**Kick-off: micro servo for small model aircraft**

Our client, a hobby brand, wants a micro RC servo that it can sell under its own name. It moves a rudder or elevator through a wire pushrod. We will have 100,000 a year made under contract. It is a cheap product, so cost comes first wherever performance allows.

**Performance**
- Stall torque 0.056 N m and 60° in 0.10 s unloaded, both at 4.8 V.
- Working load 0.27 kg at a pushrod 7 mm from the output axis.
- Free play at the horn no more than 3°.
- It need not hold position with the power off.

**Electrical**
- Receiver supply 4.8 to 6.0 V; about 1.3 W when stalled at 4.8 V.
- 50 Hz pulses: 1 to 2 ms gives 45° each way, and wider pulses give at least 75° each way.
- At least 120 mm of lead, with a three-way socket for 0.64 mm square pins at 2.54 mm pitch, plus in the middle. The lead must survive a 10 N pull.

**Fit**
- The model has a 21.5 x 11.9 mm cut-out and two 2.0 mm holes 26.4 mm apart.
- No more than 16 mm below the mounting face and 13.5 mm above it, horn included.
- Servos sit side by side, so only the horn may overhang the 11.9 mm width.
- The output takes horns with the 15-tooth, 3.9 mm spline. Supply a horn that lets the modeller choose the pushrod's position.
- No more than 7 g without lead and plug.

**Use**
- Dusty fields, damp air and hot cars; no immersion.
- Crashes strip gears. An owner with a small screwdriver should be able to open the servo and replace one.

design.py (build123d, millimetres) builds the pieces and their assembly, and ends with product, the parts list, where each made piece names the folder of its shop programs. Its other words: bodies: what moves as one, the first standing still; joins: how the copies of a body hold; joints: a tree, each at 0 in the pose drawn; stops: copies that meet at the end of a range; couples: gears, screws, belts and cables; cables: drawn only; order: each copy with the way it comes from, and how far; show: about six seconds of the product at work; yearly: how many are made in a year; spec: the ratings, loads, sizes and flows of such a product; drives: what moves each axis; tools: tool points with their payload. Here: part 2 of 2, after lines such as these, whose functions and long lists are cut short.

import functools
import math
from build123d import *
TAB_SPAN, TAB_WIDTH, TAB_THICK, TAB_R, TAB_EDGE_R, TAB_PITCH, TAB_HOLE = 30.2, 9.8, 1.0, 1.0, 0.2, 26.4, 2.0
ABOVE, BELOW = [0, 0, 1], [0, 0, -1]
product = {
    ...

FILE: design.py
    "order": [
        {"put": ["Middle case-1"]},
        {"put": ["Gear pin-1"], "from": ABOVE, "travel": 5},
        {"put": ["Potentiometer-1", "Potentiometer shaft-1"], "from": BELOW, "travel": 20},
        {"group": "motor", "steps": [{"put": ["Motor-1", "Motor rotor-1"]}, {"put": ["Motor pinion-1"], "from": ABOVE, "travel": 3}]},
        {"put": ["@motor"], "from": BELOW, "travel": 14},
        {"put": ["First gear-1"], "from": ABOVE, "travel": 10},
        {"put": ["Second gear-1"], "from": ABOVE, "travel": 10},
        {"put": ["Spacer washer-1"], "from": ABOVE, "travel": 8},
        {"put": ["Third gear-1"], "from": ABOVE, "travel": 8},
        {"put": ["Thrust washer-1"], "from": ABOVE, "travel": 6},
        {"put": ["Output gear-1"], "from": ABOVE, "travel": 6},  # pushed on, with an anvil under the shaft's tail
        {"group": "cover", "steps": [{"put": ["Top cover-1"]}, {"put": ["Output bush-1"], "from": BELOW, "travel": 10}]},
        {"put": ["@cover"], "from": ABOVE, "travel": 14},
        {"put": ["Control board-1"], "from": BELOW, "travel": 4},
        {"put": ["Plug housing-1", "Plug contact-1", "Plug contact-2", "Plug contact-3"], "from": ABOVE, "travel": 30},
        {"put": ["Bottom cover-1"], "from": BELOW, "travel": 6},
        {"put": [f"Case screw-{k}" for k in (1, 2, 3, 4)], "from": BELOW, "travel": 18},
        {"put": ["Label-1"], "from": ABOVE, "travel": 8},
        {"put": ["Horn-1"], "from": ABOVE, "travel": 5},
        {"put": ["Horn screw-1"], "from": ABOVE, "travel": 6},
    ],
    "show": [
        {"move": {"output": 45}, "seconds": 0.8},
        {"move": {"output": -45}, "seconds": 1.2},
        {"move": {"output": 85}, "seconds": 1.4},
        {"move": {"output": -85}, "seconds": 1.6},
        {"move": {"output": 0}, "seconds": 1.0},
    ],
    "spec": {"grams": 6, "volts": 4.8, "watts": 1.3, "mates": [["Top cover-1", f"holes {TAB_PITCH}"]],
             "loads": [{"joint": "output", "newton_metres": 0.056}]},
}
